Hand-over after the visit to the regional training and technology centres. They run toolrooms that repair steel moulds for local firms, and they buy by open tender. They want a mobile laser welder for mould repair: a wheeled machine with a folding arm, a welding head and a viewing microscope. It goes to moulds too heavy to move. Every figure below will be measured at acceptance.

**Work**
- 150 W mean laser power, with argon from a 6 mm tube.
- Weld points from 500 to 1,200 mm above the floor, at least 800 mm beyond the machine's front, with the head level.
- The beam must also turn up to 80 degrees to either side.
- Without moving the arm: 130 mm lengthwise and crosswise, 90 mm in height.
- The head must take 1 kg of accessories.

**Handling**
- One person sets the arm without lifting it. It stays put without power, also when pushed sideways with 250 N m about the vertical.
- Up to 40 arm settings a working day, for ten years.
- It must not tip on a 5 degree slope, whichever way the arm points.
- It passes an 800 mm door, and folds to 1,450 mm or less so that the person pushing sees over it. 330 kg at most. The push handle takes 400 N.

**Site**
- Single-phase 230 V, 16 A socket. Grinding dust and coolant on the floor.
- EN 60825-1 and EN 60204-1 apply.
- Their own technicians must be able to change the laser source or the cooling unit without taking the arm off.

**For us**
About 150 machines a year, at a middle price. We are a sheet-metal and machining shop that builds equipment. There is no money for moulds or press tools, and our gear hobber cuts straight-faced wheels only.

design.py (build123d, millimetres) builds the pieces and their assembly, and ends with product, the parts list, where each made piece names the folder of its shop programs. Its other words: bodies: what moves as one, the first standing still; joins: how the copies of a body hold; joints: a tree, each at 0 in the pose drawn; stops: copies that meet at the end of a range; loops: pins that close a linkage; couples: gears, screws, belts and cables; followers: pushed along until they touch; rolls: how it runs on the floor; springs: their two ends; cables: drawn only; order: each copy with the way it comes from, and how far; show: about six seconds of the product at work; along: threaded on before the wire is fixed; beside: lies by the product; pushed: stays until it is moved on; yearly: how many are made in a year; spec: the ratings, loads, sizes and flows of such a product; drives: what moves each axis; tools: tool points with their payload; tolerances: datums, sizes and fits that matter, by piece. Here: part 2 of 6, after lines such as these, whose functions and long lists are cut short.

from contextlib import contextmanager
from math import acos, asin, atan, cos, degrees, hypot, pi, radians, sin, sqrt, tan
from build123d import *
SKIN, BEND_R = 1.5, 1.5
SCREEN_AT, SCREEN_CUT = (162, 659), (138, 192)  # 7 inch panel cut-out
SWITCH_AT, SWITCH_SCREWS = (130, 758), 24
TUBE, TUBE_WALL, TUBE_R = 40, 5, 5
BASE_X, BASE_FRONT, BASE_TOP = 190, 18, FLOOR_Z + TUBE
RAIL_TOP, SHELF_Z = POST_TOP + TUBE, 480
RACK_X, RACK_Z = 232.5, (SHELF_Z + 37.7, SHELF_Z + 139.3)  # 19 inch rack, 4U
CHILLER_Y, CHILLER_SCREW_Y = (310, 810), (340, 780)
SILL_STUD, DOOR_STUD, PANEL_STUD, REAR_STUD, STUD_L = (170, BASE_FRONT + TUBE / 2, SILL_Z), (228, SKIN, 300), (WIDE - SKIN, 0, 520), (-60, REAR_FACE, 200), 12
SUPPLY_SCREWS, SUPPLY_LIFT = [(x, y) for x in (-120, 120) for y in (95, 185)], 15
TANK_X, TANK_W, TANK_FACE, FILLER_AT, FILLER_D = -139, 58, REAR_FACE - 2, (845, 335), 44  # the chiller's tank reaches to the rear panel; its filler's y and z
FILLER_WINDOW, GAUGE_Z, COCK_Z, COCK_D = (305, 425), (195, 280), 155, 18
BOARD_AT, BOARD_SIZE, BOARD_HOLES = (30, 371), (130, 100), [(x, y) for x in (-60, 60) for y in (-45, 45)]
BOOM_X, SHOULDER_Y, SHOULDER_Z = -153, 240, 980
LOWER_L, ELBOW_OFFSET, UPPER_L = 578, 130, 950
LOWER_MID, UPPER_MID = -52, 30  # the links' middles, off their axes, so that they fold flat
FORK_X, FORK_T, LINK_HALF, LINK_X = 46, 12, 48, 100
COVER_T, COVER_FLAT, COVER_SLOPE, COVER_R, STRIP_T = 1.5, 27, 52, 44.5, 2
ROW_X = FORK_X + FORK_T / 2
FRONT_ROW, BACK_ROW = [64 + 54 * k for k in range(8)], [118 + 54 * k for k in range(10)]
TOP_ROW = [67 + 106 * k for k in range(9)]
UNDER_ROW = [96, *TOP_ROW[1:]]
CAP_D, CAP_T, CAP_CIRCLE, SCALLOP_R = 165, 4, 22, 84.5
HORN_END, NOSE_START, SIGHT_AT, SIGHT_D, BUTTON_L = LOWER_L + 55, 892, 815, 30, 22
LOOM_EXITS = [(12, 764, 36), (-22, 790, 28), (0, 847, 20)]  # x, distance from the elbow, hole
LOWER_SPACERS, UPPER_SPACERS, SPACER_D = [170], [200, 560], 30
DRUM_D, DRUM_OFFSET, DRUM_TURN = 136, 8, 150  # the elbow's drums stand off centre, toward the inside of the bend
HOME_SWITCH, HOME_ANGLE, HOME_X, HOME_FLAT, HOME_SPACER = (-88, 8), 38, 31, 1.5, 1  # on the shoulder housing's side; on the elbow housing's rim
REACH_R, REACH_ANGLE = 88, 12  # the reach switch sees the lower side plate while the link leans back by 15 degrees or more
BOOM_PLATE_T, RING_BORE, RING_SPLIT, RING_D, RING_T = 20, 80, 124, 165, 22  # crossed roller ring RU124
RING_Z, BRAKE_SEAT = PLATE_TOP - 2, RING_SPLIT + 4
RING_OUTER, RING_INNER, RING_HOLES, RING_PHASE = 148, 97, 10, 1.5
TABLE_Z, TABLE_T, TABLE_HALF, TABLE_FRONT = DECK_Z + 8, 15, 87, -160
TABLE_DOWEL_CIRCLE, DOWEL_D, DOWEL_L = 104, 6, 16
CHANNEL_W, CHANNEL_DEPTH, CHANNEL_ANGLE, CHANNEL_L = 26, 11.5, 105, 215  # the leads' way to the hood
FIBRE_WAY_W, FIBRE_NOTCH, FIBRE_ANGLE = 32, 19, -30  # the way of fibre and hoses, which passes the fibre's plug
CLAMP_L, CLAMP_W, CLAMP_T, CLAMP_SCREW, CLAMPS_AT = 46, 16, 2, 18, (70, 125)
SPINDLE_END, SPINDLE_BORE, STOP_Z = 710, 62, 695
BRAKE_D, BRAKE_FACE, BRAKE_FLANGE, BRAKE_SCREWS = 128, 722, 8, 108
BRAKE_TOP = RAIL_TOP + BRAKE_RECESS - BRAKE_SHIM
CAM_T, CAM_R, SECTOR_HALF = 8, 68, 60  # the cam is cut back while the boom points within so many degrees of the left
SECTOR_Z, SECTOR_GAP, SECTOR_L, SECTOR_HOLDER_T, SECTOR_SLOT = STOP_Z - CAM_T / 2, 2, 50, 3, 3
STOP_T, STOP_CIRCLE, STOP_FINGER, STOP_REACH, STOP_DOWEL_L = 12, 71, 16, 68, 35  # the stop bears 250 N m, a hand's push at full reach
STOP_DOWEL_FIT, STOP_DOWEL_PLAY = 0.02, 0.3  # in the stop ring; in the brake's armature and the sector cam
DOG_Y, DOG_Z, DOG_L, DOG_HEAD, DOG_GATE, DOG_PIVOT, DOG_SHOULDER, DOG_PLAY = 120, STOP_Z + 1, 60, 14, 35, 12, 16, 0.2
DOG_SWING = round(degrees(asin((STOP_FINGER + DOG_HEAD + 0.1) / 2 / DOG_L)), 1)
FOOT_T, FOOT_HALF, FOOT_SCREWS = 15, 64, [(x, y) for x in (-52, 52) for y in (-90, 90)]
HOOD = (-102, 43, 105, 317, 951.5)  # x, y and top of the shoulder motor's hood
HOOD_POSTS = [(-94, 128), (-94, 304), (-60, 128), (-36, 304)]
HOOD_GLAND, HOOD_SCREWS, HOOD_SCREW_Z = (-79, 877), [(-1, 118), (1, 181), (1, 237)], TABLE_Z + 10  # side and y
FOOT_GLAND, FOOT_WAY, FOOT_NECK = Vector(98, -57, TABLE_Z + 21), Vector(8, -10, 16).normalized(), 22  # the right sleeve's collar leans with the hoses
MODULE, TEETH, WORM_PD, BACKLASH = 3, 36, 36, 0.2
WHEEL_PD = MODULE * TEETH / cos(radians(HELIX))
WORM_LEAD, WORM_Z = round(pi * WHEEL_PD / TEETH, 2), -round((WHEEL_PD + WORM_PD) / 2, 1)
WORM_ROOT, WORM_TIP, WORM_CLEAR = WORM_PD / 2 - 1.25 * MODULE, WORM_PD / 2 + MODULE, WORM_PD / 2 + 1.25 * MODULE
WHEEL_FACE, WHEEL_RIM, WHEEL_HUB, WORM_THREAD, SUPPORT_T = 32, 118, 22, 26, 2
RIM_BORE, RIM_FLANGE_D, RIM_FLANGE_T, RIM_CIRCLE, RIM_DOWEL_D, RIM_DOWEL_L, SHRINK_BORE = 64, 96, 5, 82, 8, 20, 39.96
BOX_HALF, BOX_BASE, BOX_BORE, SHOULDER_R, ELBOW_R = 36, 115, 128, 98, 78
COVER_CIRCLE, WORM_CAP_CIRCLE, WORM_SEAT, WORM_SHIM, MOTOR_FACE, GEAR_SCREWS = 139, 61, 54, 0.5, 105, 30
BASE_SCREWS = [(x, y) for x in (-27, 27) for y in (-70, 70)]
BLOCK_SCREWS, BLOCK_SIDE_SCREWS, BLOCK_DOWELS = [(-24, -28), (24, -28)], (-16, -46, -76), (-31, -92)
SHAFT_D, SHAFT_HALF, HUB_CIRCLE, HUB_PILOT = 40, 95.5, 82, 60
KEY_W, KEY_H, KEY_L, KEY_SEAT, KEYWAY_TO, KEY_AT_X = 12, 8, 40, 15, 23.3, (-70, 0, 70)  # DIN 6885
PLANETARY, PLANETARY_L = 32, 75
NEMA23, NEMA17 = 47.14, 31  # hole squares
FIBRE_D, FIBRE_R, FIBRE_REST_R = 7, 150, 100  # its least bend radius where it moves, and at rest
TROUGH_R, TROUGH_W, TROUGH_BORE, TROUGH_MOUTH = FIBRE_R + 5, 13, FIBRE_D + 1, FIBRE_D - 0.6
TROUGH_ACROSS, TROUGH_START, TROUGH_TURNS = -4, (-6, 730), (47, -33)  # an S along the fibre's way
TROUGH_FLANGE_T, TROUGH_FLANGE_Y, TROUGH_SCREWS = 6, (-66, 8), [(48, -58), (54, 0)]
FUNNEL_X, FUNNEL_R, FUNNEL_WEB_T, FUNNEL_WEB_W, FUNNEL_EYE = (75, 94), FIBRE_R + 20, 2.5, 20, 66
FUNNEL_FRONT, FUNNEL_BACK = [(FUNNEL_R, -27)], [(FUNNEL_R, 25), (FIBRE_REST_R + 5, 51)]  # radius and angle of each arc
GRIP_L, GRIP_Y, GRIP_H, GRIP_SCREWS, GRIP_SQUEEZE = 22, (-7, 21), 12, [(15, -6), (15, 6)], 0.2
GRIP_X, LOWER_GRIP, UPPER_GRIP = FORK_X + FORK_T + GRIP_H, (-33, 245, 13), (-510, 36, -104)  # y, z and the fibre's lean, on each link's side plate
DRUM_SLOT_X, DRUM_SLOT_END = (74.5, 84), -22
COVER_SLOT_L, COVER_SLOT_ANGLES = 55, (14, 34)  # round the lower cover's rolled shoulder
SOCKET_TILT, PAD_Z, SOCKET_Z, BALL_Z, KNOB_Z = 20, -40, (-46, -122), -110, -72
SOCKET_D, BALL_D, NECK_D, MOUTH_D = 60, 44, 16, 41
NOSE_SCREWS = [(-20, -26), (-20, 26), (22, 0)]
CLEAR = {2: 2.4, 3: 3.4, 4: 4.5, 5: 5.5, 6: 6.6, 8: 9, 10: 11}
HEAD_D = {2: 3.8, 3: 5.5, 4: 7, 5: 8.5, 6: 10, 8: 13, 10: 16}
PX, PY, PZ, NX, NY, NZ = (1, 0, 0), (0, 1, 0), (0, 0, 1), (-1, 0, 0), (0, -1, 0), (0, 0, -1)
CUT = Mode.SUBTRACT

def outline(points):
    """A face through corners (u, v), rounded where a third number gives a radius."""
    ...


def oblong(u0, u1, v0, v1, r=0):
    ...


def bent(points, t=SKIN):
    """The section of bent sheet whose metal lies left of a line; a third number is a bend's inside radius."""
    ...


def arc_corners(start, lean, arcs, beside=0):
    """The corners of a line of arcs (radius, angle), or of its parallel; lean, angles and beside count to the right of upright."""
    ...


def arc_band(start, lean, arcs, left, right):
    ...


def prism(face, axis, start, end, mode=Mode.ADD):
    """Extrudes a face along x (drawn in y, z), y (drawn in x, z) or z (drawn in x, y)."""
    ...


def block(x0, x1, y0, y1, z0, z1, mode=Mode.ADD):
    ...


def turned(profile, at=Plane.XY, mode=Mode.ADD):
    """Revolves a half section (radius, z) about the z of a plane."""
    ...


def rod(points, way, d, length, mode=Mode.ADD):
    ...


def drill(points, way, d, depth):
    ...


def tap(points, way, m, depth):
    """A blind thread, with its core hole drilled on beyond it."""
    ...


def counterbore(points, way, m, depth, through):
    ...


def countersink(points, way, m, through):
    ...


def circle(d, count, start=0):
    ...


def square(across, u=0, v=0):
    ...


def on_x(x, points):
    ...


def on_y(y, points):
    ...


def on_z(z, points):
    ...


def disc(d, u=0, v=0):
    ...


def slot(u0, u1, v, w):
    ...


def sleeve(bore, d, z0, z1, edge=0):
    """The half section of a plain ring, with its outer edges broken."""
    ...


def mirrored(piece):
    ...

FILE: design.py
def make_reset_button():  # 22 mm panel hole
    with BuildPart() as part:
        turned([(0, -42), (10, -42), (10, -12), (11, -12), (11, 0), (15, 0), (14, 10), (11.5, 10), (11.5, 8), (0, 8)])
    return part.part


def make_interlock_socket():  # 22 mm panel hole, with its bridging plug
    with BuildPart() as part:
        turned([(0, -42), (10, -42), (10, -12), (11, -12), (11, 0), (14, 0), (14, 3), (10, 3), (10, 16), (8, 16), (8, 28, 2), (0, 28)])
    return part.part


def make_emission_lamp():
    with BuildPart() as part:
        prism(oblong(-125, 125, -10, 10, 3), "z", -8, 0)
    return part.part


def make_cable_gland():
    with BuildPart() as part:
        turned([(5.2, -9), (10, -9), (10, 0), (13, 0), (13, 5), (11, 5), (11, 8), (13, 8), (13, 24, 6), (5.2, 24)])
    return part.part


def make_gas_inlet():
    with BuildPart() as part:
        turned([(3.1, -16), (6, -16), (6, 0), (9, 0), (9, 5), (6.5, 5), (6.5, 16), (3.1, 16)])
    return part.part


def make_switch_block():
    with BuildPart() as part:
        prism(oblong(-29, 29, -29, 29, 3), "z", -10, 0)
        prism(oblong(-23, 23, -23, 23, 3), "z", -55, -10)
        block(-3, 3, -3, 3, 0, 22)
        drill(on_z(0, square(2 * SWITCH_SCREWS)), NZ, 4, 9)
    return part.part


def make_switch_plate():
    with BuildPart() as part:
        prism(oblong(-36, 36, -36, 36, 5), "z", 0, 8)
        drill([(0, 0, 0)], PZ, 12, 8)
        counterbore(on_z(8, square(2 * SWITCH_SCREWS)), NZ, 4, 5, 8)
    return part.part


def make_switch_handle():
    with BuildPart() as part:
        turned([(0, 0), (29, 0), (29, 12, 3), (0, 12)])
        prism(slot(-22, 22, 0, 12), "z", 12, 28)
        block(-2.98, 2.98, -2.98, 2.98, 0, 12, CUT)
    return part.part


def make_touchscreen():
    with BuildPart() as part:
        w, h = SCREEN_CUT[0] / 2, SCREEN_CUT[1] / 2
        prism(oblong(-w - 5, w + 5, -h - 5, h + 5, 4), "z", 0, 5)
        block(-w, w, -h, h, -28, 0)
        block(-43, 43, -77, 77, 4, 5, CUT)
    return part.part


def make_pendant():
    with BuildPart() as part:
        prism(outline([(-38, -38, 18), (38, -38, 18), (38, 34, 10), (28, 44), (28, 110, 12), (-28, 110, 12), (-28, 44), (-38, 34, 10)]), "z", 0, 30)
        turned([(0, 30), (27, 30), (27, 36), (21, 38), (22, 44), (16, 46), (17, 52), (11, 54), (12, 60), (6, 62), (6, 70), (16, 76), (17, 122, 6), (0, 122)])
        rod(on_z(30, [(x, y) for x in (-12, 12) for y in (62, 90)]), PZ, 16, 3)
    return part.part


def make_pedal():
    with BuildPart() as part:
        prism(outline([(-70, 0), (70, 0), (70, GUARD_H, 20), (-70, GUARD_H, 20)]), "y", -170, 0)
        prism(outline([(-67, 3), (67, 3), (67, GUARD_H - 3, 17), (-67, GUARD_H - 3, 17)]), "y", -170, -30, CUT)  # the guard is open to the foot only
        prism(outline([(-30, 0), (-30, 22), (-140, 36, 6), (-140, 0)]), "x", -40, 40)
        for y in range(-100, -30, 14):
            block(-32, 32, y - 30, y - 26, 20 - y * 14 / 110, 40, CUT)
    return part.part


GUARD_H = 110


def make_pedal_stop():
    with BuildPart() as part:
        turned([(0, 0), (15, 0), (15, 8), (10, 8), (10, 16), (25, 16), (25, 28, 8), (0, 28)])
    return part.part


# ================================================================ Bought: laser, chiller and electrics
def make_laser_source():
    """19 inch, 4U; the back of its ears is y = 0."""
    with BuildPart() as part:
        block(-220, 220, 0, 620, 0, 177)
        block(-241, 241, -3, 0, 0, 177)
        for x in (-205, 205):
            prism(outline([(-3, 30), (-30, 30, 10), (-30, 147, 10), (-3, 147), (-3, 139), (-22, 139), (-22, 38), (-3, 38)]), "x", x - 4, x + 4)
        for z in range(30, 150, 14):
            block(-170, -20, -3, 2, z, z + 6, CUT)
        rod([(120, -3, 110)], NY, 24, 20)
        drill([(s * RACK_X, 0, z - SHELF_Z) for s in (-1, 1) for z in RACK_Z], NY, 6.6, 3)
        drill([(x, 620, 88) for x in (-135, 0, 135)], NY, 116, 6)
    return part.part


def make_chiller():
    with BuildPart() as part:
        (front, back), top, (y, z) = CHILLER_Y, SHELF_Z - TUBE - 25 - BASE_TOP, FILLER_AT
        prism(oblong(-172, 172, front, back, 8), "z", 0, top)
        block(-BASE_X - 14, BASE_X + 14, front, back, 0, 3)
        drill([(s * BASE_X, y, 0) for s in (-1, 1) for y in CHILLER_SCREW_Y], PZ, CLEAR[5], 3)
        drill([(0, back, 170)], NY, 210, 8)
        z -= BASE_TOP
        prism(outline([(back - 10, 10), (TANK_FACE, 10, 4), (TANK_FACE, z + y - TANK_FACE, 4), (back - 10, z + y - back + 10)]), "x", TANK_X - TANK_W / 2, TANK_X + TANK_W / 2)
        rod([(TANK_X, y, z)], (0, 1, 1), FILLER_D, 14)  # filler cap
        prism(oblong(TANK_X - 5, TANK_X + 5, *[level - BASE_TOP for level in GAUGE_Z], 5), "y", TANK_FACE - 1, TANK_FACE, CUT)  # level glass
        rod([(TANK_X, TANK_FACE, COCK_Z - BASE_TOP)], PY, COCK_D, 10)  # drain cock
        for s in (-1, 1):
            for z in range(50, 260, 20):
                block(s * 169, s * 172, front + 60, back - 60, z, z + 9, CUT)
    return part.part


def make_laser_supply():
    with BuildPart() as part:
        block(-148, 148, -63, 63, 0, 41)
        block(128, 148, -55, 55, 22, 41, CUT)
        drill([(x, 0, 41) for x in (-90, -20)], NZ, 50, 2)
        drill([(x, y - 140, 0) for x, y in SUPPLY_SCREWS], PZ, 4, 10)
    return part.part


def flanged(width, length, height, holes):
    """A unit that stands on z = 0 between two flanges."""
    block(-width / 2, width / 2, -length / 2, length / 2, 0, 2)
    block(-width / 2, width / 2, -length / 2 + 9, length / 2 - 9, 0, height)
    drill(on_z(0, holes), PZ, CLEAR[4], 2)


def make_control_supply():
    with BuildPart() as part:
        flanged(100, 221, 36, [(x, y) for x in (-35, 35) for y in (-106, 106)])
        block(-44, 44, -102, -86, 20, 36, CUT)
        drill([(0, 50, 36)], NZ, 56, 2)
    return part.part


def driver(width, length, height):
    with BuildPart() as part:
        flanged(width, length, height, [(0, s * (length / 2 - 4)) for s in (-1, 1)])
        block(0, width / 2 - 2, -length / 2 + 14, length / 2 - 14, height, height + 10)  # plug-in terminals
        for z in range(10, height - 5, 10):
            block(-width / 2, -width / 2 + 6, -length / 2 + 9, length / 2 - 9, z, z + 5, CUT)
    return part.part


def make_boom_driver():
    return driver(34, 118, 76)


def make_stage_driver():
    return driver(21, 88, 55)


def make_din_rail():  # EN 60715, 35 x 7.5
    with BuildPart() as part:
        prism(outline([(-17.5, 7.5), (-17.5, 6.5), (-13.5, 6.5), (-13.5, 0), (13.5, 0), (13.5, 6.5), (17.5, 6.5), (17.5, 7.5), (12.5, 7.5), (12.5, 1), (-12.5, 1), (-12.5, 7.5)]), "x", -98, 98)
        drill([(s * 90, 0, 0) for s in (-1, 1)], PZ, CLEAR[4], 1)
    return part.part


def din_unit(width, height):
    with BuildPart() as part:
        prism(outline([(-42, 4), (-17.5, 4), (-17.5, 7.5), (17.5, 7.5), (17.5, 4), (42, 4), (42, height - 22), (22, height - 22), (22, height), (-22, height), (-22, height - 22), (-42, height - 22)]), "x", -width / 2, width / 2)
    return part.part


def make_breaker():
    return din_unit(36, 74)


def make_contactor():
    return din_unit(45, 86)


def make_safety_relay():
    return din_unit(22.5, 112)


def make_terminals():
    return din_unit(48, 48)


def make_earth_stud():
    with BuildPart() as part:
        turned([(0, -5), (2, -5), (2, 0), (4.5, 0), (4.5, 2), (3.5, 2), (3.5, 5), (2, 5), (2, 8), (0, 8)])
    return part.part


def make_fuse_terminal():
    return din_unit(6, 60)


def make_weld_stud():
    with BuildPart() as part:
        turned([(0, 0), (5, 0), (5, 2), (4, 2), (4, 7), (2.5, 7), (2.5, STUD_L), (0, STUD_L)])
    return part.part


def make_weld_pin():
    with BuildPart() as part:
        turned([(0, 0), (3, 0), (3, 7), (2, 8), (0, 8)])
    return part.part


def make_gas_valve():
    with BuildPart() as part:
        block(-28, 28, -12, 12, 0, 2)
        block(-14, 14, -22, 22, 0, 24)
        prism(oblong(-14, 14, -16, 16, 4), "z", 24, 62)
        drill([(s * 22, 0, 0) for s in (-1, 1)], PZ, CLEAR[4], 2)
    return part.part


def make_motion_board():
    with BuildPart() as part:
        prism(oblong(-BOARD_SIZE[0] / 2, BOARD_SIZE[0] / 2, -BOARD_SIZE[1] / 2, BOARD_SIZE[1] / 2), "z", 0, 1.6)
        drill(on_z(0, BOARD_HOLES), PZ, 3.2, 1.6)
    return part.part


# ================================================================ Swivel (about z)
TABLE_SCREWS = [p for k, p in enumerate(circle(RING_INNER, RING_HOLES, RING_PHASE)) if k not in (3, 9)]  # the cable ways take two places
TABLE_DOWELS = circle(TABLE_DOWEL_CIRCLE, 2, RING_PHASE + 540 / RING_HOLES)
STOP_DOWELS, STOP_SCREWS = circle(STOP_CIRCLE, 4), circle(STOP_CIRCLE, 4, 30) + circle(STOP_CIRCLE, 4, 60)
CLAMPS = [Pos(0, 0, TABLE_Z) * Rot(0, 0, CHANNEL_ANGLE) * Pos(along, 0) for along in CLAMPS_AT]
TROUGH_PLANE = Plane(Rot(0, 0, FIBRE_ANGLE) * Pos(0, TROUGH_ACROSS) * Plane.XZ.location)
TROUGH_ARCS = [(TROUGH_R, angle) for angle in TROUGH_TURNS]
TROUGH_CORNERS = [TROUGH_PLANE.from_local_coords(p[:2]) for p in arc_corners(TROUGH_START, 0, TROUGH_ARCS)]
THROAT, THROAT_WAY = TROUGH_CORNERS[-1], (TROUGH_CORNERS[-1] - TROUGH_CORNERS[-2]).normalized()


def fibre_way(start, end):
    return Rot(0, 0, FIBRE_ANGLE) * slot(start, end, 0, FIBRE_WAY_W)


def stop_holes(low, height, play):
    """The stop ring is reamed together with the spindle, so that all four dowels bear. The screws, class 12.9 at 9 N m, clamp the brake's armature
    between these two on dry faces; the dowels clock it and the cam, and catch it should it slip."""
    drill(on_z(low, STOP_SCREWS), PZ, CLEAR[5], height)
    drill(on_z(low, STOP_DOWELS), PZ, DOWEL_D + play, height)


def make_swivel_outer_ring():
    with BuildPart() as part:
        r = RING_SPLIT / 2 + 0.01
        turned([(r, 0), (RING_D / 2, 0), (RING_D / 2, RING_T), (r, RING_T), (r, 15), (r + 4, 11), (r, 7)])
        counterbore(on_z(RING_T, circle(RING_OUTER, RING_HOLES)), NZ, 5, 6, RING_T)
    return part.part


def make_swivel_inner_ring():
    with BuildPart() as part:
        r = RING_SPLIT / 2
        turned([(RING_BORE / 2, 0), (r, 0), (r, 7), (r + 4, 11), (r, 15), (r, RING_T), (RING_BORE / 2, RING_T)])
        drill(on_z(0, circle(RING_INNER, RING_HOLES, RING_PHASE)), PZ, 5, RING_T)
    return part.part


def make_spindle():
    with BuildPart() as part:
        r, bore, seat = RING_BORE / 2 - 0.02, SPINDLE_BORE / 2, RING_Z + RING_T
        turned([(bore + 0.5, SPINDLE_END), (r - 0.5, SPINDLE_END), (r, SPINDLE_END + 0.5), (r, seat), (59.5, seat), (60, seat + 0.5), (60, TABLE_Z), (bore + 6, TABLE_Z), (bore, TABLE_Z - 6), (bore, SPINDLE_END + 0.5)])
        prism(fibre_way(0, RING_D / 2), "z", TABLE_Z - FIBRE_NOTCH, TABLE_Z, CUT)
        drill(on_z(TABLE_Z, TABLE_SCREWS), NZ, CLEAR[5], TABLE_Z - seat)
        drill(on_z(TABLE_Z, TABLE_DOWELS), NZ, DOWEL_D - 0.02, 10)
        tap(on_z(SPINDLE_END, STOP_SCREWS), PZ, 5, 14)
        drill(on_z(SPINDLE_END, STOP_DOWELS), PZ, DOWEL_D - 0.02, 14)
    return part.part


def make_brake_magnet():
    """Springs press its toothed ring into the armature's teeth, and the coil draws it back."""
    with BuildPart() as part:
        prism(oblong(*[s * (BRAKE_D / 2 + 1) for s in (-1, 1, -1, 1)], 8), "z", BRAKE_TOP - BRAKE_FLANGE, BRAKE_TOP)
        turned(sleeve(0, BRAKE_D - 0.1, BRAKE_FACE, BRAKE_TOP + 5, 0.5))
        drill([(0, 0, BRAKE_FACE)], PZ, RING_BORE + 2, RING_Z - BRAKE_FACE)
        drill(on_z(BRAKE_TOP, square(BRAKE_SCREWS)), NZ, CLEAR[8], BRAKE_FLANGE)
    return part.part


def make_brake_armature():  # drawn in mesh; its hub is bought bored for the spindle's screws and dowels
    with BuildPart() as part:
        r, bore, low = BRAKE_D / 2 - 1, RING_BORE / 2 + 0.02, STOP_Z + STOP_T
        turned([(SPINDLE_BORE / 2, low), (48, low), (48, low + 5), (r, low + 5), (r, BRAKE_FACE), (bore, BRAKE_FACE), (bore, SPINDLE_END), (SPINDLE_BORE / 2, SPINDLE_END)])
        stop_holes(low, SPINDLE_END - low, STOP_DOWEL_PLAY)
    return part.part


def make_stop_ring():
    with BuildPart() as part:
        with BuildSketch(Plane.XY.offset(STOP_Z)):
            Circle(51)
            add(oblong(-STOP_FINGER / 2, STOP_FINGER / 2, -STOP_REACH, 0, 1))
            Circle(SPINDLE_BORE / 2 - 2, mode=CUT)
        extrude(amount=STOP_T)
        stop_holes(STOP_Z, STOP_T, STOP_DOWEL_FIT)
    return part.part

def make_sector_cam():
    """Its switch sees metal wherever the boom may reach out in full, so that a broken lead limits the reach too."""
    with BuildPart() as part:
        with BuildSketch(Plane.XY.offset(STOP_Z - CAM_T)):
            Circle(CAM_R)
            add(outline([(0, 0), *[(2 * CAM_R, s * 2 * CAM_R * tan(radians(SECTOR_HALF))) for s in (-1, 1)]]), mode=CUT)
            Circle(51)
            Circle(SPINDLE_BORE / 2 - 2, mode=CUT)
        extrude(amount=CAM_T)
        stop_holes(STOP_Z - CAM_T, CAM_T, STOP_DOWEL_PLAY)
    return part.part


def make_sector_switch():
    """Its face is z = 0."""
    return ring(0, 8, SECTOR_L, 0.5)


def make_stop_dog():
    """About its pivot. The ring's finger pushes its round head across, until a flank lies flat on a wall of the seat and the boom has made one whole turn."""
    with BuildPart() as part:
        swing = radians(DOG_SWING)
        flank = lambda ahead: ((DOG_GATE / 2 - ahead * sin(swing)) / cos(swing), -ahead)
        side = [(flank(14)[0], 14, 12), flank(14), (*flank(DOG_L - 8), 1), (flank(DOG_L - 8)[0], -DOG_L)]
        with BuildSketch():
            add(outline([(-p[0], *p[1:]) for p in side] + side[::-1]))
            add(disc(DOG_HEAD, 0, -DOG_L))
        extrude(amount=STOP_T)
        drill([(0, 0, 0)], PZ, DOG_PIVOT + 0.05, STOP_T)
    return part.part


def make_dog_screw():  # ISO 7379, 12 x 16 with M10
    with BuildPart() as part:
        r, end = DOG_PIVOT / 2 - 0.02, -DOG_SHOULDER - 16
        turned([(0, end), (4.2, end), (5, end + 0.8), (5, -DOG_SHOULDER), (r, -DOG_SHOULDER), (r, 0), (9, 0), (9, 8.2), (8.2, 9), (0, 9)])
        hex_socket(6, 9, 4.9)
    return part.part


def make_cable_clamp():
    with BuildPart() as part:
        prism(oblong(0.3 - CLAMP_W / 2, CLAMP_W / 2 - 0.3, 0.3 - CLAMP_L / 2, CLAMP_L / 2 - 0.3, 4), "z", 0, CLAMP_T)
        countersink([(0, s * CLAMP_SCREW, 0) for s in (-1, 1)], PZ, 3, CLAMP_T)
    return part.part


def make_turntable():
    with BuildPart() as part:
        top, (left, right, front, back, _) = TABLE_Z + TABLE_T, HOOD
        prism(outline([(-TABLE_HALF, TABLE_FRONT, 3), (TABLE_HALF, TABLE_FRONT, 3), (TABLE_HALF, front - 3, 3), (right - SKIN, front - 3, 4), (right - SKIN, back - 3, 3), (left + SKIN, back - 3, 3), (left + SKIN, front - 3, 3), (-TABLE_HALF, front - 3, 8)]), "z", TABLE_Z, top)
        prism(disc(SPINDLE_BORE + 12), "z", TABLE_Z, top, CUT)
        prism(fibre_way(0, 2 * TABLE_HALF), "z", TABLE_Z, top, CUT)
        prism(Rot(0, 0, CHANNEL_ANGLE) * slot(0, CHANNEL_L, 0, CHANNEL_W), "z", TABLE_Z, TABLE_Z + CHANNEL_DEPTH, CUT)
        prism(Rot(0, 0, CHANNEL_ANGLE) * slot(160, CHANNEL_L, 0, CHANNEL_W), "z", TABLE_Z, top, CUT)
        for clamp in CLAMPS:
            extrude(clamp * oblong(-CLAMP_W / 2, CLAMP_W / 2, -CLAMP_L / 2, CLAMP_L / 2, 4), amount=CLAMP_T, dir=PZ, mode=CUT)
            tap([(clamp * Pos(0, s * CLAMP_SCREW, CLAMP_T)).position for s in (-1, 1)], PZ, 3, 7)
        counterbore(on_z(top, TABLE_SCREWS), NZ, 5, 6, TABLE_T)
        drill(on_z(top, TABLE_DOWELS), NZ, DOWEL_D + 0.02, TABLE_T)
        drill(on_z(top, FOOT_SCREWS), NZ, 10, TABLE_T)
        drill(on_z(top, HOOD_POSTS), NZ, 4, TABLE_T)
        tap(on_x(TABLE_HALF, GLAND_SCREWS), NX, 4, 10)
        for s, y in HOOD_SCREWS:
            tap([(HOOD[s > 0] - s * SKIN, y, HOOD_SCREW_Z)], (-s, 0, 0), 4, 12)
    return part.part


GLAND_SCREWS = [(y, TABLE_Z + TABLE_T / 2) for y in (-96, -14)]


def make_sleeve_foot():
    with BuildPart() as part:
        top, half, collar = TABLE_Z + TABLE_T, FIBRE_WAY_W / 2 + 3.5, [FOOT_GLAND - FOOT_WAY * 4]
        prism(Rot(0, 0, FIBRE_ANGLE) * oblong(40, 146, -half, half, 14), "z", TABLE_Z, top + 11)
        rod(collar, FOOT_WAY, 37, FOOT_NECK + 6)
        block(0, FOOT_HALF + 3.5, -150, 50, TABLE_Z, top + 11, CUT)  # it ends at the fibre guide
        block(0, TABLE_HALF, -150, 50, TABLE_Z, top + 0.3, CUT)
        prism(oblong(TABLE_HALF, 145, -104, -6, 3), "z", TABLE_Z, TABLE_Z + 3)
        block(TABLE_HALF, TABLE_HALF + 4, -102, -8, TABLE_Z, top)
        prism(fibre_way(40, 126), "z", TABLE_Z, top + 8, CUT)
        drill(collar, FOOT_WAY, 31, FOOT_NECK + 16)  # passes the fibre's plug
        drill(on_x(TABLE_HALF, GLAND_SCREWS), PX, CLEAR[4], 4)
    return part.part


def make_shoulder_foot():
    with BuildPart() as part:
        prism(oblong(-FOOT_HALF, FOOT_HALF, -103, 103, 4), "z", 0, FOOT_T)
        prism(fibre_way(FIBRE_WAY_W / 2, 2 * FOOT_HALF), "z", 0, FOOT_T, CUT)
        drill(on_z(0, FOOT_SCREWS), PZ, CLEAR[10], FOOT_T)
        counterbore(on_z(0, BASE_SCREWS), PZ, 8, 9, FOOT_T)
        tap(on_z(FOOT_T, TROUGH_SCREWS), NZ, 3, 8)
    return part.part


def make_fibre_guide():
    """A trough that is clipped over the fibre and leads it out of the spindle. Behind the shoulder's cap it opens into a funnel,
    on whose two walls the fibre unrolls as the link leans. With it and the sleeve foot off, the fibre's plug passes down the spindle while the boom stays on."""
    with BuildPart() as part:
        seat, half, bore, (inner, outer) = TABLE_Z + TABLE_T + FOOT_T, TROUGH_W / 2, TROUGH_BORE / 2, FUNNEL_X
        throat, lean, run_out = (THROAT.Y, THROAT.Z), degrees(atan(THROAT_WAY.Y / THROAT_WAY.Z)), (TROUGH_R, -1)
        trough = lambda left, right, *more: arc_band(TROUGH_START, 0, [*TROUGH_ARCS, *more], left, right)
        block(BOX_HALF + 0.5, FOOT_HALF + 3, *TROUGH_FLANGE_Y, seat, seat + TROUGH_FLANGE_T)  # the flange and its lip cover the slot in the shoulder's foot
        block(FOOT_HALF + 0.5, FOOT_HALF + 3, *TROUGH_FLANGE_Y, seat - FOOT_T + 0.5, seat)
        extrude(TROUGH_PLANE.offset(half) * trough(-TROUGH_MOUTH / 2, FIBRE_WAY_W), amount=FIBRE_D, dir=TROUGH_PLANE.z_dir, mode=CUT)  # lets the fibre in
        extrude(TROUGH_PLANE * trough(-half, half), amount=half, both=True)
        prism(Pos(throat) * Rot(0, 0, -lean) * oblong(-half, half, -TROUGH_W, 0), "x", inner, outer)
        extrude(TROUGH_PLANE * trough(-bore, bore, run_out), amount=bore, both=True, mode=CUT)
        extrude(TROUGH_PLANE * trough(-TROUGH_MOUTH / 2, TROUGH_MOUTH / 2, run_out), amount=TROUGH_W, dir=TROUGH_PLANE.z_dir, mode=CUT)
        prism(arc_band(throat, lean, FUNNEL_FRONT, -half, -bore), "x", inner, outer)
        prism(arc_band(throat, lean, FUNNEL_BACK, bore, half), "x", inner, outer)
        prism(arc_band(throat, lean, FUNNEL_FRONT, -half, FUNNEL_WEB_W), "x", outer - FUNNEL_WEB_T, outer)
        prism(arc_band(throat, lean, FUNNEL_BACK, 0, FUNNEL_WEB_W), "x", outer - FUNNEL_WEB_T, outer)
        drill([(inner, 0, SHOULDER_Z)], PX, FUNNEL_EYE, outer - inner)  # clears the hub
        drill(on_z(seat, TROUGH_SCREWS), PZ, CLEAR[3], TROUGH_FLANGE_T)
    return part.part


def make_motor_hood():
    with BuildPart() as part:
        (left, right, front, back, top), low, gap = HOOD, TABLE_Z + 5, 3.5
        prism(bent([(right, low), (right, top), (left, top), (left, low)]), "y", front + gap, back - gap)
        prism(bent([(back, low), (back, top), (front, top), (front, TABLE_Z + TABLE_T + 1)]), "x", left + gap, right - gap)
        for x in (left, right - SKIN):
            block(x, x + SKIN, front + 1.8, back - 1.8, low, top - 4.5)
        block(-38, right, front, front + SKIN, low, top - 7, CUT)  # over the planetary gearbox
        drill(on_y(front, [HOOD_GLAND]), PY, 32.4, SKIN)
        drill(on_z(top, HOOD_POSTS), NZ, CLEAR[4], SKIN)
        for s, y in HOOD_SCREWS:
            drill([(HOOD[s > 0], y, HOOD_SCREW_Z)], (-s, 0, 0), CLEAR[4], SKIN)
    return part.part


def make_hood_post():
    with BuildPart() as part:
        length = HOOD[4] - SKIN - TABLE_Z - TABLE_T
        with BuildSketch():
            RegularPolygon(3.5, 6, major_radius=False)
        extrude(amount=length)
        rod([(0, 0, 0)], NZ, 4, 8)
        drill([(0, 0, length)], NZ, 4, 10)
    return part.part


def make_sleeve_gland():
    with BuildPart() as part:
        turned([(12.5, -7), (16, -7), (16, 0), (19, 0), (19, 5), (17, 5), (17, 16, 2), (12.5, 16)])
    return part.part


# ================================================================ Worm gearbox
WORM_CAP_SCREWS = [(x, WORM_Z + z) for x, z in circle(WORM_CAP_CIRCLE, 10)]
GEAR_FLANGE = square(2 * GEAR_SCREWS, 0, WORM_Z)
PLUG_Z = -8
RIM_DOWELS, RIM_SCREWS = circle(RIM_CIRCLE, 6), circle(RIM_CIRCLE, 3, 30)
REACH_SEAT = Plane(Rot(-REACH_ANGLE, 0, 0) * Location(Plane((BOX_HALF, 0, REACH_R), x_dir=PY, z_dir=PX)))
HOME_SEAT = Plane(Rot(HOME_ANGLE - 90, 0, 0) * Pos(HOME_X, 0, ELBOW_R - HOME_FLAT) * Rot(0, 0, 90))


def gear_housing(r):
    prism(outline([(-r, -BOX_BASE), (r, -BOX_BASE), (r, r, r), (-r, r, r)]), "x", -BOX_HALF, BOX_HALF)
    drill([(-BOX_HALF, 0, 0)], PX, BOX_BORE, 2 * BOX_HALF)
    drill([(0, -r, WORM_Z)], PY, 2 * WORM_TIP + 2, 2 * r)
    for s in (-1, 1):
        drill([(0, s * r, WORM_Z)], (0, -s, 0), 52, r - WORM_SEAT + 1)  # 7205; the outer rings stand clear of the floor, so that the shim sets the play
        tap(on_x(s * BOX_HALF, circle(COVER_CIRCLE, 6, 30)), (-s, 0, 0), 5, 10)
    tap(on_y(r, GEAR_FLANGE), NY, 5, 13)
    tap(on_y(-r, WORM_CAP_SCREWS), PY, 3, 9)
    drill([(0, -r, PLUG_Z)], PY, 6, 10)  # grease filler
    drill([(0, -r, PLUG_Z)], PY, 5, r - 50)


def make_shoulder_housing():
    with BuildPart() as part:
        gear_housing(SHOULDER_R)
        tap(on_z(-BOX_BASE, BASE_SCREWS), PZ, 8, 17)
        tap([*on_x(BOX_HALF, [HOME_SWITCH]), REACH_SEAT.origin], NX, 3, 8)
    return part.part


def make_elbow_housing():
    with BuildPart() as part:
        gear_housing(ELBOW_R)
        tap(on_y(ELBOW_R, BLOCK_SCREWS), NY, 8, 14.5)
        split(bisect_by=HOME_SEAT, keep=Keep.BOTTOM)
        tap([HOME_SEAT.origin], -HOME_SEAT.z_dir, 3, 8)
    return part.part


def make_gear_cover():
    """z is the distance from the middle of the gearbox. Seats for a 6008 and a 55 x 63 lip seal."""
    with BuildPart() as part:
        spigot, face = BOX_BORE / 2 - 0.06, BOX_HALF + 8
        turned([(34.5, WHEEL_HUB), (spigot - 1, WHEEL_HUB), (spigot, WHEEL_HUB + 1), (spigot, BOX_HALF), (77, BOX_HALF), (77, face - 0.5), (76.5, face), (32, face), (31.5, face - 0.5), (31.5, face - 5), (30, face - 5), (30, WHEEL_HUB + 15), (33.99, WHEEL_HUB + 15), (33.99, WHEEL_HUB + 0.5)])
        countersink(on_z(face, circle(COVER_CIRCLE, 6, 30)), NZ, 5, 8)
    return part.part


def make_worm_cap():
    with BuildPart() as part:
        turned([(0, -6), (22, -6), (22, WORM_SHIM - 9), (25.48, WORM_SHIM - 9), (25.98, WORM_SHIM - 8.5), (25.98, 0), (35.5, 0), (35.5, 4.5), (35, 5), (0, 5)])
        countersink(on_z(5, circle(WORM_CAP_CIRCLE, 10)), NZ, 3, 5)
    return part.part


def make_bearing_spacer():
    with BuildPart() as part:
        turned(sleeve(44, 51.9, 0, SHOULDER_R - ELBOW_R, 0.5))
    return part.part


def motor_seat(r):
    """Spigot for the worm's bearing and bore for the planetary gearbox's pilot."""
    rod([(0, r, WORM_Z)], NY, 51.9, 9)
    drill([(0, r - 9, WORM_Z)], PY, 40.02, MOTOR_FACE)
    drill(on_y(r, GEAR_FLANGE), PY, CLEAR[5], MOTOR_FACE)


def make_motor_flange():
    with BuildPart() as part:
        prism(oblong(-BOX_HALF, BOX_HALF, WORM_Z - BOX_HALF, WORM_Z + BOX_HALF, 4), "y", SHOULDER_R, MOTOR_FACE)
        motor_seat(SHOULDER_R)
    return part.part


def make_elbow_block():
    with BuildPart() as part:
        back = -ELBOW_OFFSET - LOWER_MID - LINK_HALF
        prism(oblong(-FORK_X, FORK_X, back, -17, 2), "y", ELBOW_R, MOTOR_FACE)
        motor_seat(ELBOW_R)
        counterbore(on_y(MOTOR_FACE, BLOCK_SCREWS), NY, 8, 9, MOTOR_FACE - ELBOW_R)
        for s in (-1, 1):
            tap([(s * FORK_X, (ELBOW_R + MOTOR_FACE) / 2, -ELBOW_OFFSET - w) for w in BLOCK_SIDE_SCREWS], (-s, 0, 0), 8, 15.5)
            drill([(s * FORK_X, (ELBOW_R + MOTOR_FACE) / 2, -ELBOW_OFFSET - w) for w in BLOCK_DOWELS], (-s, 0, 0), 5.98, 10)
    return part.part


def wheel_blank():
    with BuildPart() as part:
        half, bore = WHEEL_FACE / 2, RIM_BORE / 2
        turned([(bore + 0.5, -half), (WHEEL_RIM / 2, -half), (WHEEL_RIM / 2, half), (bore + 1, half), (bore, half - 1), (bore, 0.5 - half)])
        Torus(-WORM_Z, WORM_PD / 2 - MODULE, mode=CUT)  # the throat
        drill(on_z(half, RIM_DOWELS), NZ, RIM_DOWEL_D - 0.02, RIM_DOWEL_L - RIM_FLANGE_T + 2)
        tap(on_z(half, RIM_SCREWS), NZ, 5, 13)
    return part.part


def tooth_gap(z):
    """What the worm, with its backlash and tip clearance, rolls out of the wheel at z from the middle of its face; the root is round."""
    slope, rise, deepest = tan(radians(20)), WORM_LEAD / 2 / pi, sqrt(WORM_CLEAR**2 - z**2)
    depths, flanks = [deepest + (-WORM_Z - WHEEL_RIM / 2 - deepest) * k / 4 for k in range(5)], []
    for side in (-1, 1):
        on_worm = lambda h: rise * atan(z / h) + side * (WORM_LEAD / 4 + BACKLASH / 2 - (hypot(h, z) - WORM_PD / 2) * slope)
        touch = lambda h: (h - WORM_PD / 2) / (rise * z / (h**2 + z**2) + side * slope * h / hypot(h, z))
        flanks.append([Vector(-WORM_Z - h, touch(h), z).rotate(Axis.Z, degrees(2 * (on_worm(h) - touch(h)) / WHEEL_PD)) for h in depths])
    root = Vector(-WORM_Z - deepest - 0.1, 0, z).rotate(Axis.Z, degrees(2 * rise * atan(z / deepest) / WHEEL_PD))
    sides, (left, right) = [Edge.make_spline(flank, parameters=list(range(5))) for flank in flanks], flanks
    return Wire([*sides, Edge.make_three_point_arc(left[0], root, right[0]), Edge.make_line(left[-1], right[-1])])


def make_worm_wheel():  # its teeth are ball-milled to the hob's form, not hobbed
    """A tin bronze rim, throated so that the worm bears along lines. By DIN 3996 the flanks take 490 N/mm2 at full reach and 550 at the rated
    torque, and bear 670 for 1500 hours of motion; the roots take 53 and 69 in shear, 90 without the drivers' limit, and bear 92."""
    blank, gap = wheel_blank(), Solid.make_loft([tooth_gap((WHEEL_FACE + 0.4) * k / 8) for k in range(-4, 5)])
    with BuildPart() as part:
        add(blank)
        with PolarLocations(0, TEETH, 180 / TEETH):
            add(gap, mode=CUT)
    return part.part


def keyed_bore(z0, z1, second=0, d=SHAFT_D + 0.04):
    r = d / 2
    turned([(0, z0), (r + 0.5, z0), (r, z0 + 0.5), (r, z1 - 0.5), (r + 0.5, z1), (0, z1)], mode=CUT)
    block(-second, KEYWAY_TO, -KEY_W / 2 - 0.01, KEY_W / 2 + 0.01, z0, z1, CUT)


def make_wheel_hub():
    """Shrunk on the shaft, so that a reversing load finds no play. At 780 N m, which the drivers' limit keeps off, its two keyways would take 230 N/mm2 alone, and bear 650;
    six dowels, reamed through flange and rim together, take 63 in shear and press the bronze with 26."""
    with BuildPart() as part:
        half, seat, back = WHEEL_FACE / 2, RIM_BORE / 2 - 0.03, WHEEL_FACE / 2 + RIM_FLANGE_T
        turned([(0, -WHEEL_HUB), (27.5, -WHEEL_HUB), (27.5, -half), (seat - 0.5, -half), (seat, 0.5 - half), (seat, half), (RIM_FLANGE_D / 2, half), (RIM_FLANGE_D / 2, back), (27.5, back), (27.5, WHEEL_HUB), (0, WHEEL_HUB)])
        keyed_bore(-WHEEL_HUB, WHEEL_HUB, KEYWAY_TO, SHRINK_BORE)
        drill(on_z(back, RIM_DOWELS), NZ, RIM_DOWEL_D - 0.02, RIM_FLANGE_T)
        countersink(on_z(back, RIM_SCREWS), NZ, 5, RIM_FLANGE_T)
    return part.part


WORM_GAP = WORM_LEAD / 2 - 2.5 * MODULE * tan(radians(20))  # width of the groove's floor
WORM_END, NECK_FILLET, WORM_JOURNAL = MOTOR_FACE - 8, 0.75, 25.012  # k6


def worm_blank(journal=WORM_JOURNAL):
    """The free end's collar passes the wheel's throat as the worm is screwed in; a support ring widens it for the bearing."""
    half = lambda collar, seat: [(WORM_TIP, WORM_THREAD), (WORM_ROOT - 0.4, WORM_THREAD, NECK_FILLET), (WORM_ROOT - 0.4, WORM_SEAT - 10, NECK_FILLET), (collar, WORM_SEAT - 10), (collar, seat), (journal / 2, seat), (journal / 2, WORM_SEAT + 14), (12, WORM_SEAT + 15)]
    free, driven = half(WORM_PD / 2 - MODULE - 0.3, WORM_SEAT - SUPPORT_T), half(16, WORM_SEAT)
    with BuildPart() as part:
        turned([(0, -WORM_SEAT - 15), *[(r, -z, *fillet) for r, z, *fillet in free[::-1]], *driven, (12, WORM_END), (7.5, WORM_END), (7.01, WORM_END - 0.5), (7.01, WORM_END - 24), (0, WORM_END - 24)])
    return part.part


def make_worm():  # its hardened flanks are polished, not thread-ground
    blank = worm_blank()
    with BuildPart() as part:
        add(blank)
        over = WORM_TIP + 0.3
        wide = WORM_GAP / 2 + (over - WORM_ROOT) * tan(radians(20))
        groove = Plane.XZ * outline([(WORM_ROOT, -WORM_GAP / 2), (over, -wide), (over, wide), (WORM_ROOT, WORM_GAP / 2)])
        turn = Solid.sweep(groove, Wire([Edge.make_helix(WORM_LEAD, WORM_LEAD, WORM_PD / 2)]), is_frenet=True)
        for k in range(-4, 4):
            add(Pos(0, 0, k * WORM_LEAD) * turn, mode=CUT)
        prism(slot(WORM_END - 19, WORM_END + 10, 0, 5.02).rotate(Axis.Z, 90), "x", 0, 15, CUT)  # takes the key of the planetary gearbox
    return part.part


def shaft_blank(stock=0):
    with BuildPart() as part:
        turned(sleeve(0, SHAFT_D + 0.01 + 2 * stock, -SHAFT_HALF, SHAFT_HALF, 1 + stock))  # k6
    return part.part


def make_output_shaft():
    blank = shaft_blank()
    with BuildPart() as part:
        add(blank)
        for z, x in (*[(z, KEY_SEAT) for z in KEY_AT_X], (0, -KEY_SEAT - KEY_H)):  # the wheel's hub takes two keys
            prism(oblong(-KEY_W / 2, KEY_W / 2, z - KEY_L / 2, z + KEY_L / 2, KEY_W / 2), "x", x, x + KEY_H, CUT)
        for s in (-1, 1):
            tap(on_z(s * SHAFT_HALF, circle(CAP_CIRCLE, 4, 45)), (0, 0, -s), 4, 13)
    return part.part


def make_key():
    with BuildPart() as part:
        prism(oblong(-KEY_W / 2, KEY_W / 2, -KEY_L / 2, KEY_L / 2, KEY_W / 2), "x", 0, KEY_H)
    return part.part


def make_hub():
    with BuildPart() as part:
        nose, face, end, pilot = WHEEL_HUB + 15, FORK_X + FORK_T, LINK_X - CAP_T, HUB_PILOT / 2 - 0.06
        turned([(0, nose), (26.5, nose), (27.5, nose + 1.7), (27.5, FORK_X), (pilot - 0.5, FORK_X), (pilot, FORK_X + 0.5), (pilot, face), (49.5, face), (49.5, face + 7), (48.5, face + 8), (32, face + 8), (32, end - 0.5), (31.5, end), (0, end)])
        keyed_bore(nose, end)
        drill(on_z(face, circle(HUB_CIRCLE, 6, 30)), PZ, CLEAR[8], 8)
    return part.part


def make_joint_cap():
    with BuildPart() as part:
        prism(disc(CAP_D), "z", 0, CAP_T)
        countersink(on_z(CAP_T, circle(CAP_CIRCLE, 4, 45)), NZ, 4, CAP_T)
    return part.part


def make_elbow_drum():
    """It lies between side plate and cap, on the heads of the hub's screws, and carries a sleeve round the elbow."""
    with BuildPart() as part:
        face, end = FORK_X + FORK_T, LINK_X - CAP_T
        prism(disc(DRUM_D, DRUM_OFFSET) - disc(DRUM_D - 6, DRUM_OFFSET), "z", face + 0.2, end - 0.2)
        prism(disc(DRUM_D, DRUM_OFFSET) - disc(HUB_CIRCLE - 6), "z", face + 9, face + 12)
        drill(on_z(face, circle(HUB_CIRCLE, 6, 30 - DRUM_TURN)), PZ, HEAD_D[8] + 0.4, 12)
    return part.part


def make_slotted_drum():
    """On the right the hoses run on the drum's outer rim, while the fibre passes through a slot, on the inside of the bend"""
    with BuildPart() as part:
        add(make_elbow_drum())
        block(DRUM_SLOT_END, DRUM_D, -DRUM_D, DRUM_D, *DRUM_SLOT_X, CUT)
        fillet(part.edges().filter_by(GeomType.CIRCLE).filter_by_position(Axis.Z, DRUM_SLOT_X[0] - 1, DRUM_SLOT_X[1] + 1), 1.2)
    return part.part


def inner_ring(bore, split, width):
    with BuildPart() as part:
        r, edge = bore / 2, 0.3
        turned([(r, edge), (r + edge, 0), (split / 2, 0), (split / 2, width), (r + edge, width), (r, width - edge)])
    return part.part


def outer_ring(split, land, d, width):
    """With its balls and shields, which lie back from the faces."""
    with BuildPart() as part:
        r, edge = split / 2 + 0.05, 0.3
        turned([(r, edge), (land / 2, edge), (land / 2, 0), (d / 2 - edge, 0), (d / 2, edge), (d / 2, width - edge), (d / 2 - edge, width), (land / 2, width), (land / 2, width - edge), (r, width - edge)])
    return part.part


def make_shaft_seal():
    with BuildPart() as part:
        turned([(27.5, 0), (29, 0), (29, 3), (30.3, 3), (30.3, 0), (31.5, 0), (31.5, 5), (28.5, 5), (27.5, 1.5)])
    return part.part


def make_planetary_case():
    """The output face is z = 0; the motor sits at z = PLANETARY_L."""
    with BuildPart() as part:
        prism(oblong(-BOX_HALF, BOX_HALF, -BOX_HALF, BOX_HALF, 4), "z", 0, 8)
        turned(sleeve(0, 40, -3, 0))
        turned(sleeve(0, 60, 8, PLANETARY_L - 12))
        prism(oblong(-28.5, 28.5, -28.5, 28.5, 5), "z", PLANETARY_L - 12, PLANETARY_L)
        turned([(0, -3), (8.55, -3), (8.55, 9.9), (20.05, 9.9), (20.05, 44.1), (9.05, 44.1), (9.05, PLANETARY_L - 2), (19.07, PLANETARY_L - 2), (19.07, PLANETARY_L), (0, PLANETARY_L)], mode=CUT)
        drill(on_z(0, square(2 * GEAR_SCREWS)), PZ, CLEAR[5], 8)
        drill(on_z(PLANETARY_L, square(NEMA23)), NZ, 4, 10)
    return part.part


def make_planetary_output():
    with BuildPart() as part:
        turned([(0, -30), (6.5, -30), (7, -29.5), (7, -4), (8.5, -4), (8.5, 10), (20, 10), (20, 38), (0, 38)])
        prism(oblong(-2.5, 2.5, -27, -9, 2.5), "x", 4, 9)
    return part.part


def make_planetary_input():
    with BuildPart() as part:
        turned([(0, 38.1), (14, 38.1), (14, 44), (9, 44), (9, PLANETARY_L - 3), (4, PLANETARY_L - 3), (4, PLANETARY_L - 22), (0, PLANETARY_L - 22)])
    return part.part


def make_boom_motor():
    """NEMA 23 with brake and encoder behind it; the face is z = 0 and the shaft points to -z."""
    with BuildPart() as part:
        prism(oblong(-28.5, 28.5, -28.5, 28.5, 5), "z", 0, 5)
        prism(outline([(28.5, -12), (28.5, 12), (12, 28.5), (-12, 28.5), (-28.5, 12), (-28.5, -12), (-12, -28.5), (12, -28.5)]), "z", 5, 76)
        turned([(0, -1.6), (19.05, -1.6), (19.05, 76), (25, 76), (25, 106), (21, 106), (21, 124, 3), (0, 124)])
        block(-34, -28, -9, 9, 54, 74)
        turned([(0, -2), (4.05, -2), (4.05, 9.9), (17.1, 9.9), (17.1, 66.1), (4.05, 66.1), (4.05, 116), (0, 116)], mode=CUT)
        drill(on_z(0, square(NEMA23)), PZ, CLEAR[4], 5)
    return part.part


def make_boom_rotor():
    with BuildPart() as part:
        turned([(0, -21), (4, -21), (4, 10), (17, 10), (17, 66), (4, 66), (4, 115), (0, 115)])
    return part.part


# ================================================================ Links (the lower along z, the upper along -y, each from its own axis)
LINK_FACE = LINK_HALF + COVER_T
COVER_KNEE = LINK_X - (LINK_FACE - COVER_FLAT) / tan(radians(COVER_SLOPE))
BLOCK_Z, LOWER_END = LOWER_L - (ELBOW_R + MOTOR_FACE) / 2, LOWER_L - 72
LOWER_SIDE_HOLES = [(w, BLOCK_Z) for w in BLOCK_SIDE_SCREWS] + [(LOWER_MID, u) for u in LOWER_SPACERS]
UPPER_SIDE_HOLES = [(-a, UPPER_MID) for a in UPPER_SPACERS] + [(-UPPER_L - y, UPPER_MID + z) for y, z in NOSE_SCREWS]


def grip_seat(x, y, z, lean):
    """A fibre clamp's place on a side plate, with the fibre along z."""
    return Pos(x, y, z) * Rot(-lean, 0, 0)


def grip_screws(seat):
    return [(seat * Pos(spot)).position for spot in on_x(0, GRIP_SCREWS)]


def make_fibre_clamp():
    """One of two like halves. Screwed shut, they squeeze the fibre's jacket, and so set the length and the aim of its free bow at the elbow."""
    with BuildPart() as part:
        r, end = (FIBRE_D - GRIP_SQUEEZE) / 2, GRIP_L / 2
        prism(oblong(*GRIP_Y, -end, end, 2), "x", 0, GRIP_H)
        turned([(0, -end), (r + 0.5, -end), (r, -end / 2), (r, end / 2), (r + 0.5, end), (0, end)], mode=CUT)
        drill(grip_screws(Location()), PX, CLEAR[4], GRIP_H)
    return part.part


def fork_eye(start):
    drill([(-FORK_T / 2, 0, 0)], PX, HUB_PILOT, FORK_T)
    drill(on_x(-FORK_T / 2, circle(HUB_CIRCLE, 6, start)), PX, 8, FORK_T)


def make_lower_side_plate():
    with BuildPart() as part:
        front, back, eye, end = LOWER_MID - LINK_HALF, LOWER_MID + LINK_HALF, 78, LOWER_END
        prism(outline([(front, -10, 40), (-20, -eye + 20), (back, 0), (back, HORN_END), (back - 26, HORN_END, 6), (back - 26, end, 20), (front, end, 3)]), "x", -FORK_T / 2, FORK_T / 2)
        prism(disc(2 * eye), "x", -FORK_T / 2, FORK_T / 2)
        fork_eye(0)
        drill(on_x(-FORK_T / 2, LOWER_SIDE_HOLES), PX, CLEAR[8], FORK_T)
        drill([(-FORK_T / 2, w, BLOCK_Z) for w in BLOCK_DOWELS], PX, 6.02, FORK_T)
        prism(oblong(LOWER_MID - 20, LOWER_MID + 20, 205, 325, 20), "x", -FORK_T / 2, FORK_T / 2, CUT)  # way for the elbow motor's cable
        drill(grip_screws(grip_seat(-FORK_T / 2, *LOWER_GRIP)), PX, 4, FORK_T)
        tap([(0, front, u) for u in FRONT_ROW], PY, 4, 9)
        tap([(0, back, u) for u in BACK_ROW], NY, 4, 9)
    return part.part


def make_upper_side_plate():
    with BuildPart() as part:
        low, high, tip = UPPER_MID - LINK_HALF, UPPER_MID + LINK_HALF, -UPPER_L - LINK_HALF
        prism(outline([(0, low), (0, 55), (-50, high, 20), (tip, high, LINK_HALF), (tip, low, LINK_HALF)]), "x", -FORK_T / 2, FORK_T / 2)
        prism(disc(132), "x", -FORK_T / 2, FORK_T / 2)
        fork_eye(0)
        drill(on_x(-FORK_T / 2, UPPER_SIDE_HOLES), PX, CLEAR[8], FORK_T)
        for a0, a1 in ((270, 490), (620, 850)):  # the front window lets the sleeves in from the covers
            prism(oblong(-a1, -a0, UPPER_MID - 26, UPPER_MID + 26, 26), "x", -FORK_T / 2, FORK_T / 2, CUT)
        drill(grip_screws(grip_seat(-FORK_T / 2, *UPPER_GRIP)), PX, 4, FORK_T)
        tap([(0, -a, high) for a in TOP_ROW], NZ, 4, 9)
        tap([(0, -a, low) for a in UNDER_ROW], PZ, 4, 9)
    return part.part

def make_link_spacer():
    with BuildPart() as part:
        turned(sleeve(0, SPACER_D - 0.5, -FORK_X, FORK_X, 0.5))
        for s in (-1, 1):
            tap([(0, 0, s * FORK_X)], (0, 0, -s), 8, 16)
    return part.part


def cover_section(mid):
    """A lip on each edge of the side plate, two rolled shoulders and a flat side."""
    return bent([(FORK_X, mid - LINK_FACE), (COVER_KNEE, mid - LINK_FACE, COVER_R), (LINK_X, mid - COVER_FLAT, 3), (LINK_X, mid + COVER_FLAT, 3), (COVER_KNEE, mid + LINK_FACE, COVER_R), (FORK_X, mid + LINK_FACE)], COVER_T)


def lower_cover():
    with BuildPart() as part:
        start, edge = FRONT_ROW[0] - 10, COVER_FLAT - 3
        prism(cover_section(LOWER_MID), "z", start, HORN_END)
        with BuildSketch(Plane.YZ.offset(FORK_X)):  # round the shoulder's cap
            Circle(SCALLOP_R)
            add(oblong(-LINK_X, LOWER_MID + edge, 0, LINK_X), mode=Mode.INTERSECT)
            add(oblong(LOWER_MID + edge, 10, 0, SCALLOP_R - 1.5))
        extrude(amount=LINK_X, mode=CUT)
        with BuildSketch(Plane.YZ.offset(FORK_X)):  # round the elbow's cap, leaving the horn behind it
            with Locations((-ELBOW_OFFSET, LOWER_L)):
                Circle(SCALLOP_R)
            add(oblong(LOWER_MID - edge, 0, 0, HORN_END), mode=Mode.INTERSECT)
            add(oblong(-2 * LINK_X, LOWER_MID - edge, LOWER_END, HORN_END))
            add(oblong(-ELBOW_OFFSET, SCALLOP_R - ELBOW_OFFSET, LOWER_L, HORN_END))
        extrude(amount=LINK_X, mode=CUT)
        drill([(ROW_X, LOWER_MID - LINK_FACE, u) for u in FRONT_ROW], PY, CLEAR[4], COVER_T)
        drill([(ROW_X, LOWER_MID + LINK_FACE, u) for u in BACK_ROW], NY, CLEAR[4], COVER_T)
    return part.part


def make_right_lower_cover():
    """The fibre dips into a slot in its top edge as the elbow opens"""
    with BuildPart() as part:
        r = COVER_R + COVER_T
        roll = Pos(COVER_KNEE - r * tan(radians(COVER_SLOPE / 2)), LOWER_MID - LINK_FACE + r)
        wedge = outline([(0, 0), *[(2 * r * sin(radians(a)), -2 * r * cos(radians(a))) for a in COVER_SLOT_ANGLES]])
        add(lower_cover())
        prism(roll * wedge, "z", LOWER_END - COVER_SLOT_L, LOWER_END, CUT)
    return part.part


def make_left_lower_cover():
    return mirrored(lower_cover())


def make_right_upper_cover():
    with BuildPart() as part:
        edge = COVER_FLAT - 3
        prism(cover_section(UPPER_MID), "y", -NOSE_START, -TOP_ROW[0] + 8)
        with BuildSketch(Plane.YZ.offset(FORK_X)):  # round the elbow's cap
            Circle(SCALLOP_R)
            add(oblong(-LINK_X, 0, UPPER_MID - edge, UPPER_MID + edge), mode=Mode.INTERSECT)
            add(oblong(-sqrt(SCALLOP_R**2 - (UPPER_MID - edge) ** 2), 0, -LINK_X, UPPER_MID - edge))
        extrude(amount=LINK_X, mode=CUT)
        slope = Pos(LINK_X, UPPER_MID + COVER_FLAT) * Rot(0, 0, 90 - COVER_SLOPE)  # the notch ends square to the sheet
        notch = slope * oblong(-5, 5, -1, 5) + oblong(LINK_X - 5, LINK_X + 5, UPPER_MID + edge, UPPER_MID + COVER_FLAT)
        prism(notch, "y", -sqrt(SCALLOP_R**2 - (UPPER_MID + edge) ** 2), 0, CUT)
        drill([(ROW_X, -a, UPPER_MID + LINK_FACE) for a in TOP_ROW[:-1]], NZ, CLEAR[4], COVER_T)
        drill([(ROW_X, -a, UPPER_MID - LINK_FACE) for a in UNDER_ROW[:-1]], PZ, CLEAR[4], COVER_T)
        drill([(LINK_X, -SIGHT_AT, UPPER_MID)], NX, SIGHT_D - 6, COVER_T)
    return part.part


def make_left_upper_cover():
    return mirrored(make_right_upper_cover())


def make_release_button():
    """A green lens in a dark bezel. It is lit while the laser has power, and frees the swivel while it is pressed."""
    with BuildPart() as part:
        r = SIGHT_D / 2 - 3
        turned([(0, -BUTTON_L), (r - 2, -BUTTON_L), (r - 2, -6), (r - 0.4, -6), (r + 0.4, -COVER_T), (r, -COVER_T), (r, 0), (SIGHT_D / 2, 0), (SIGHT_D / 2 - 2, 2), (9, 2), (9, 0.8), (8.4, 0.8), (7.5, 1.8), (0, 1.8)])
    return part.part


def make_nose_cap():  # a piece of its own, as rolled sheet can't take the dome
    """About the centre of the nose; the same piece turned over serves the other side."""
    with BuildPart() as part:
        length = UPPER_L - NOSE_START - 0.3
        for r, top, start, mode in ((LINK_FACE, FORK_X + FORK_T, FORK_X, Mode.ADD), (LINK_HALF, FORK_X + FORK_T, FORK_X, CUT)):
            prism(outline([(start, -r), (top + r, -r, r), (top + r, r, r), (start, r)]), "y", 0, length, mode)
            revolve(outline([(start, 0), (top + r, 0), (top + r, -r, r), (start, -r)]).rotate(Axis.X, 90), Axis((0, 0, 0), NX), 180, mode=mode)
        with BuildSketch(Plane.XZ.offset(-length)):  # the ramp from the cover's flat side
            with Locations((FORK_X + FORK_T, 0)):
                Circle(LINK_FACE - 0.5)
            add(oblong(LINK_X - 3, 2 * LINK_X, -LINK_X, LINK_X), mode=Mode.INTERSECT)
        extrude(amount=18)
        prism(outline([(LINK_X, length), (LINK_X + 10, length - 16), (LINK_X + 10, length)]), "z", -LINK_X, LINK_X, CUT)
        drill([(ROW_X, UPPER_L - TOP_ROW[-1], LINK_X)], NZ, CLEAR[4], 2 * LINK_X)
    return part.part


def strip(start, end, row):
    prism(oblong(-FORK_X - FORK_T, FORK_X + FORK_T, start, end, 2), "z", 0, STRIP_T)
    drill([(s * ROW_X, y, 0) for s in (-1, 1) for y in row], PZ, CLEAR[4], STRIP_T)


def make_front_strip():
    with BuildPart() as part:
        end = LOWER_L - MOTOR_FACE - 1
        strip(FRONT_ROW[0] - 8, end, FRONT_ROW)
        prism(oblong(-FORK_X + 2, -BOX_HALF - 2, end - 16, end + 5, 3), "z", 0, STRIP_T, CUT)  # for the home switch's lead
    return part.part


def make_back_strip():
    with BuildPart() as part:
        strip(SHOULDER_R + 4, HORN_END, BACK_ROW)
    return part.part


def make_top_strip():
    with BuildPart() as part:
        strip(TOP_ROW[0] - 8, TOP_ROW[-1] + 12, TOP_ROW)
    return part.part


def make_under_strip():
    with BuildPart() as part:
        strip(UNDER_ROW[0] - 10, UNDER_ROW[-1] + 8, UNDER_ROW)
        for x, a, d in LOOM_EXITS:
            drill([(x, a, 0)], PZ, d + 4, STRIP_T)
    return part.part


# ================================================================ Ball joint (about the centre of the nose, z up the socket)
PAD_SCREWS, NOSE_TOP_SCREWS = circle(26, 3, 30), [(-14, 12), (14, 12)]
SOCKET_SCREWS = [(x, y, SOCKET_Z[0] - 7.5) for x, y in circle(SOCKET_D, 3, 90)]
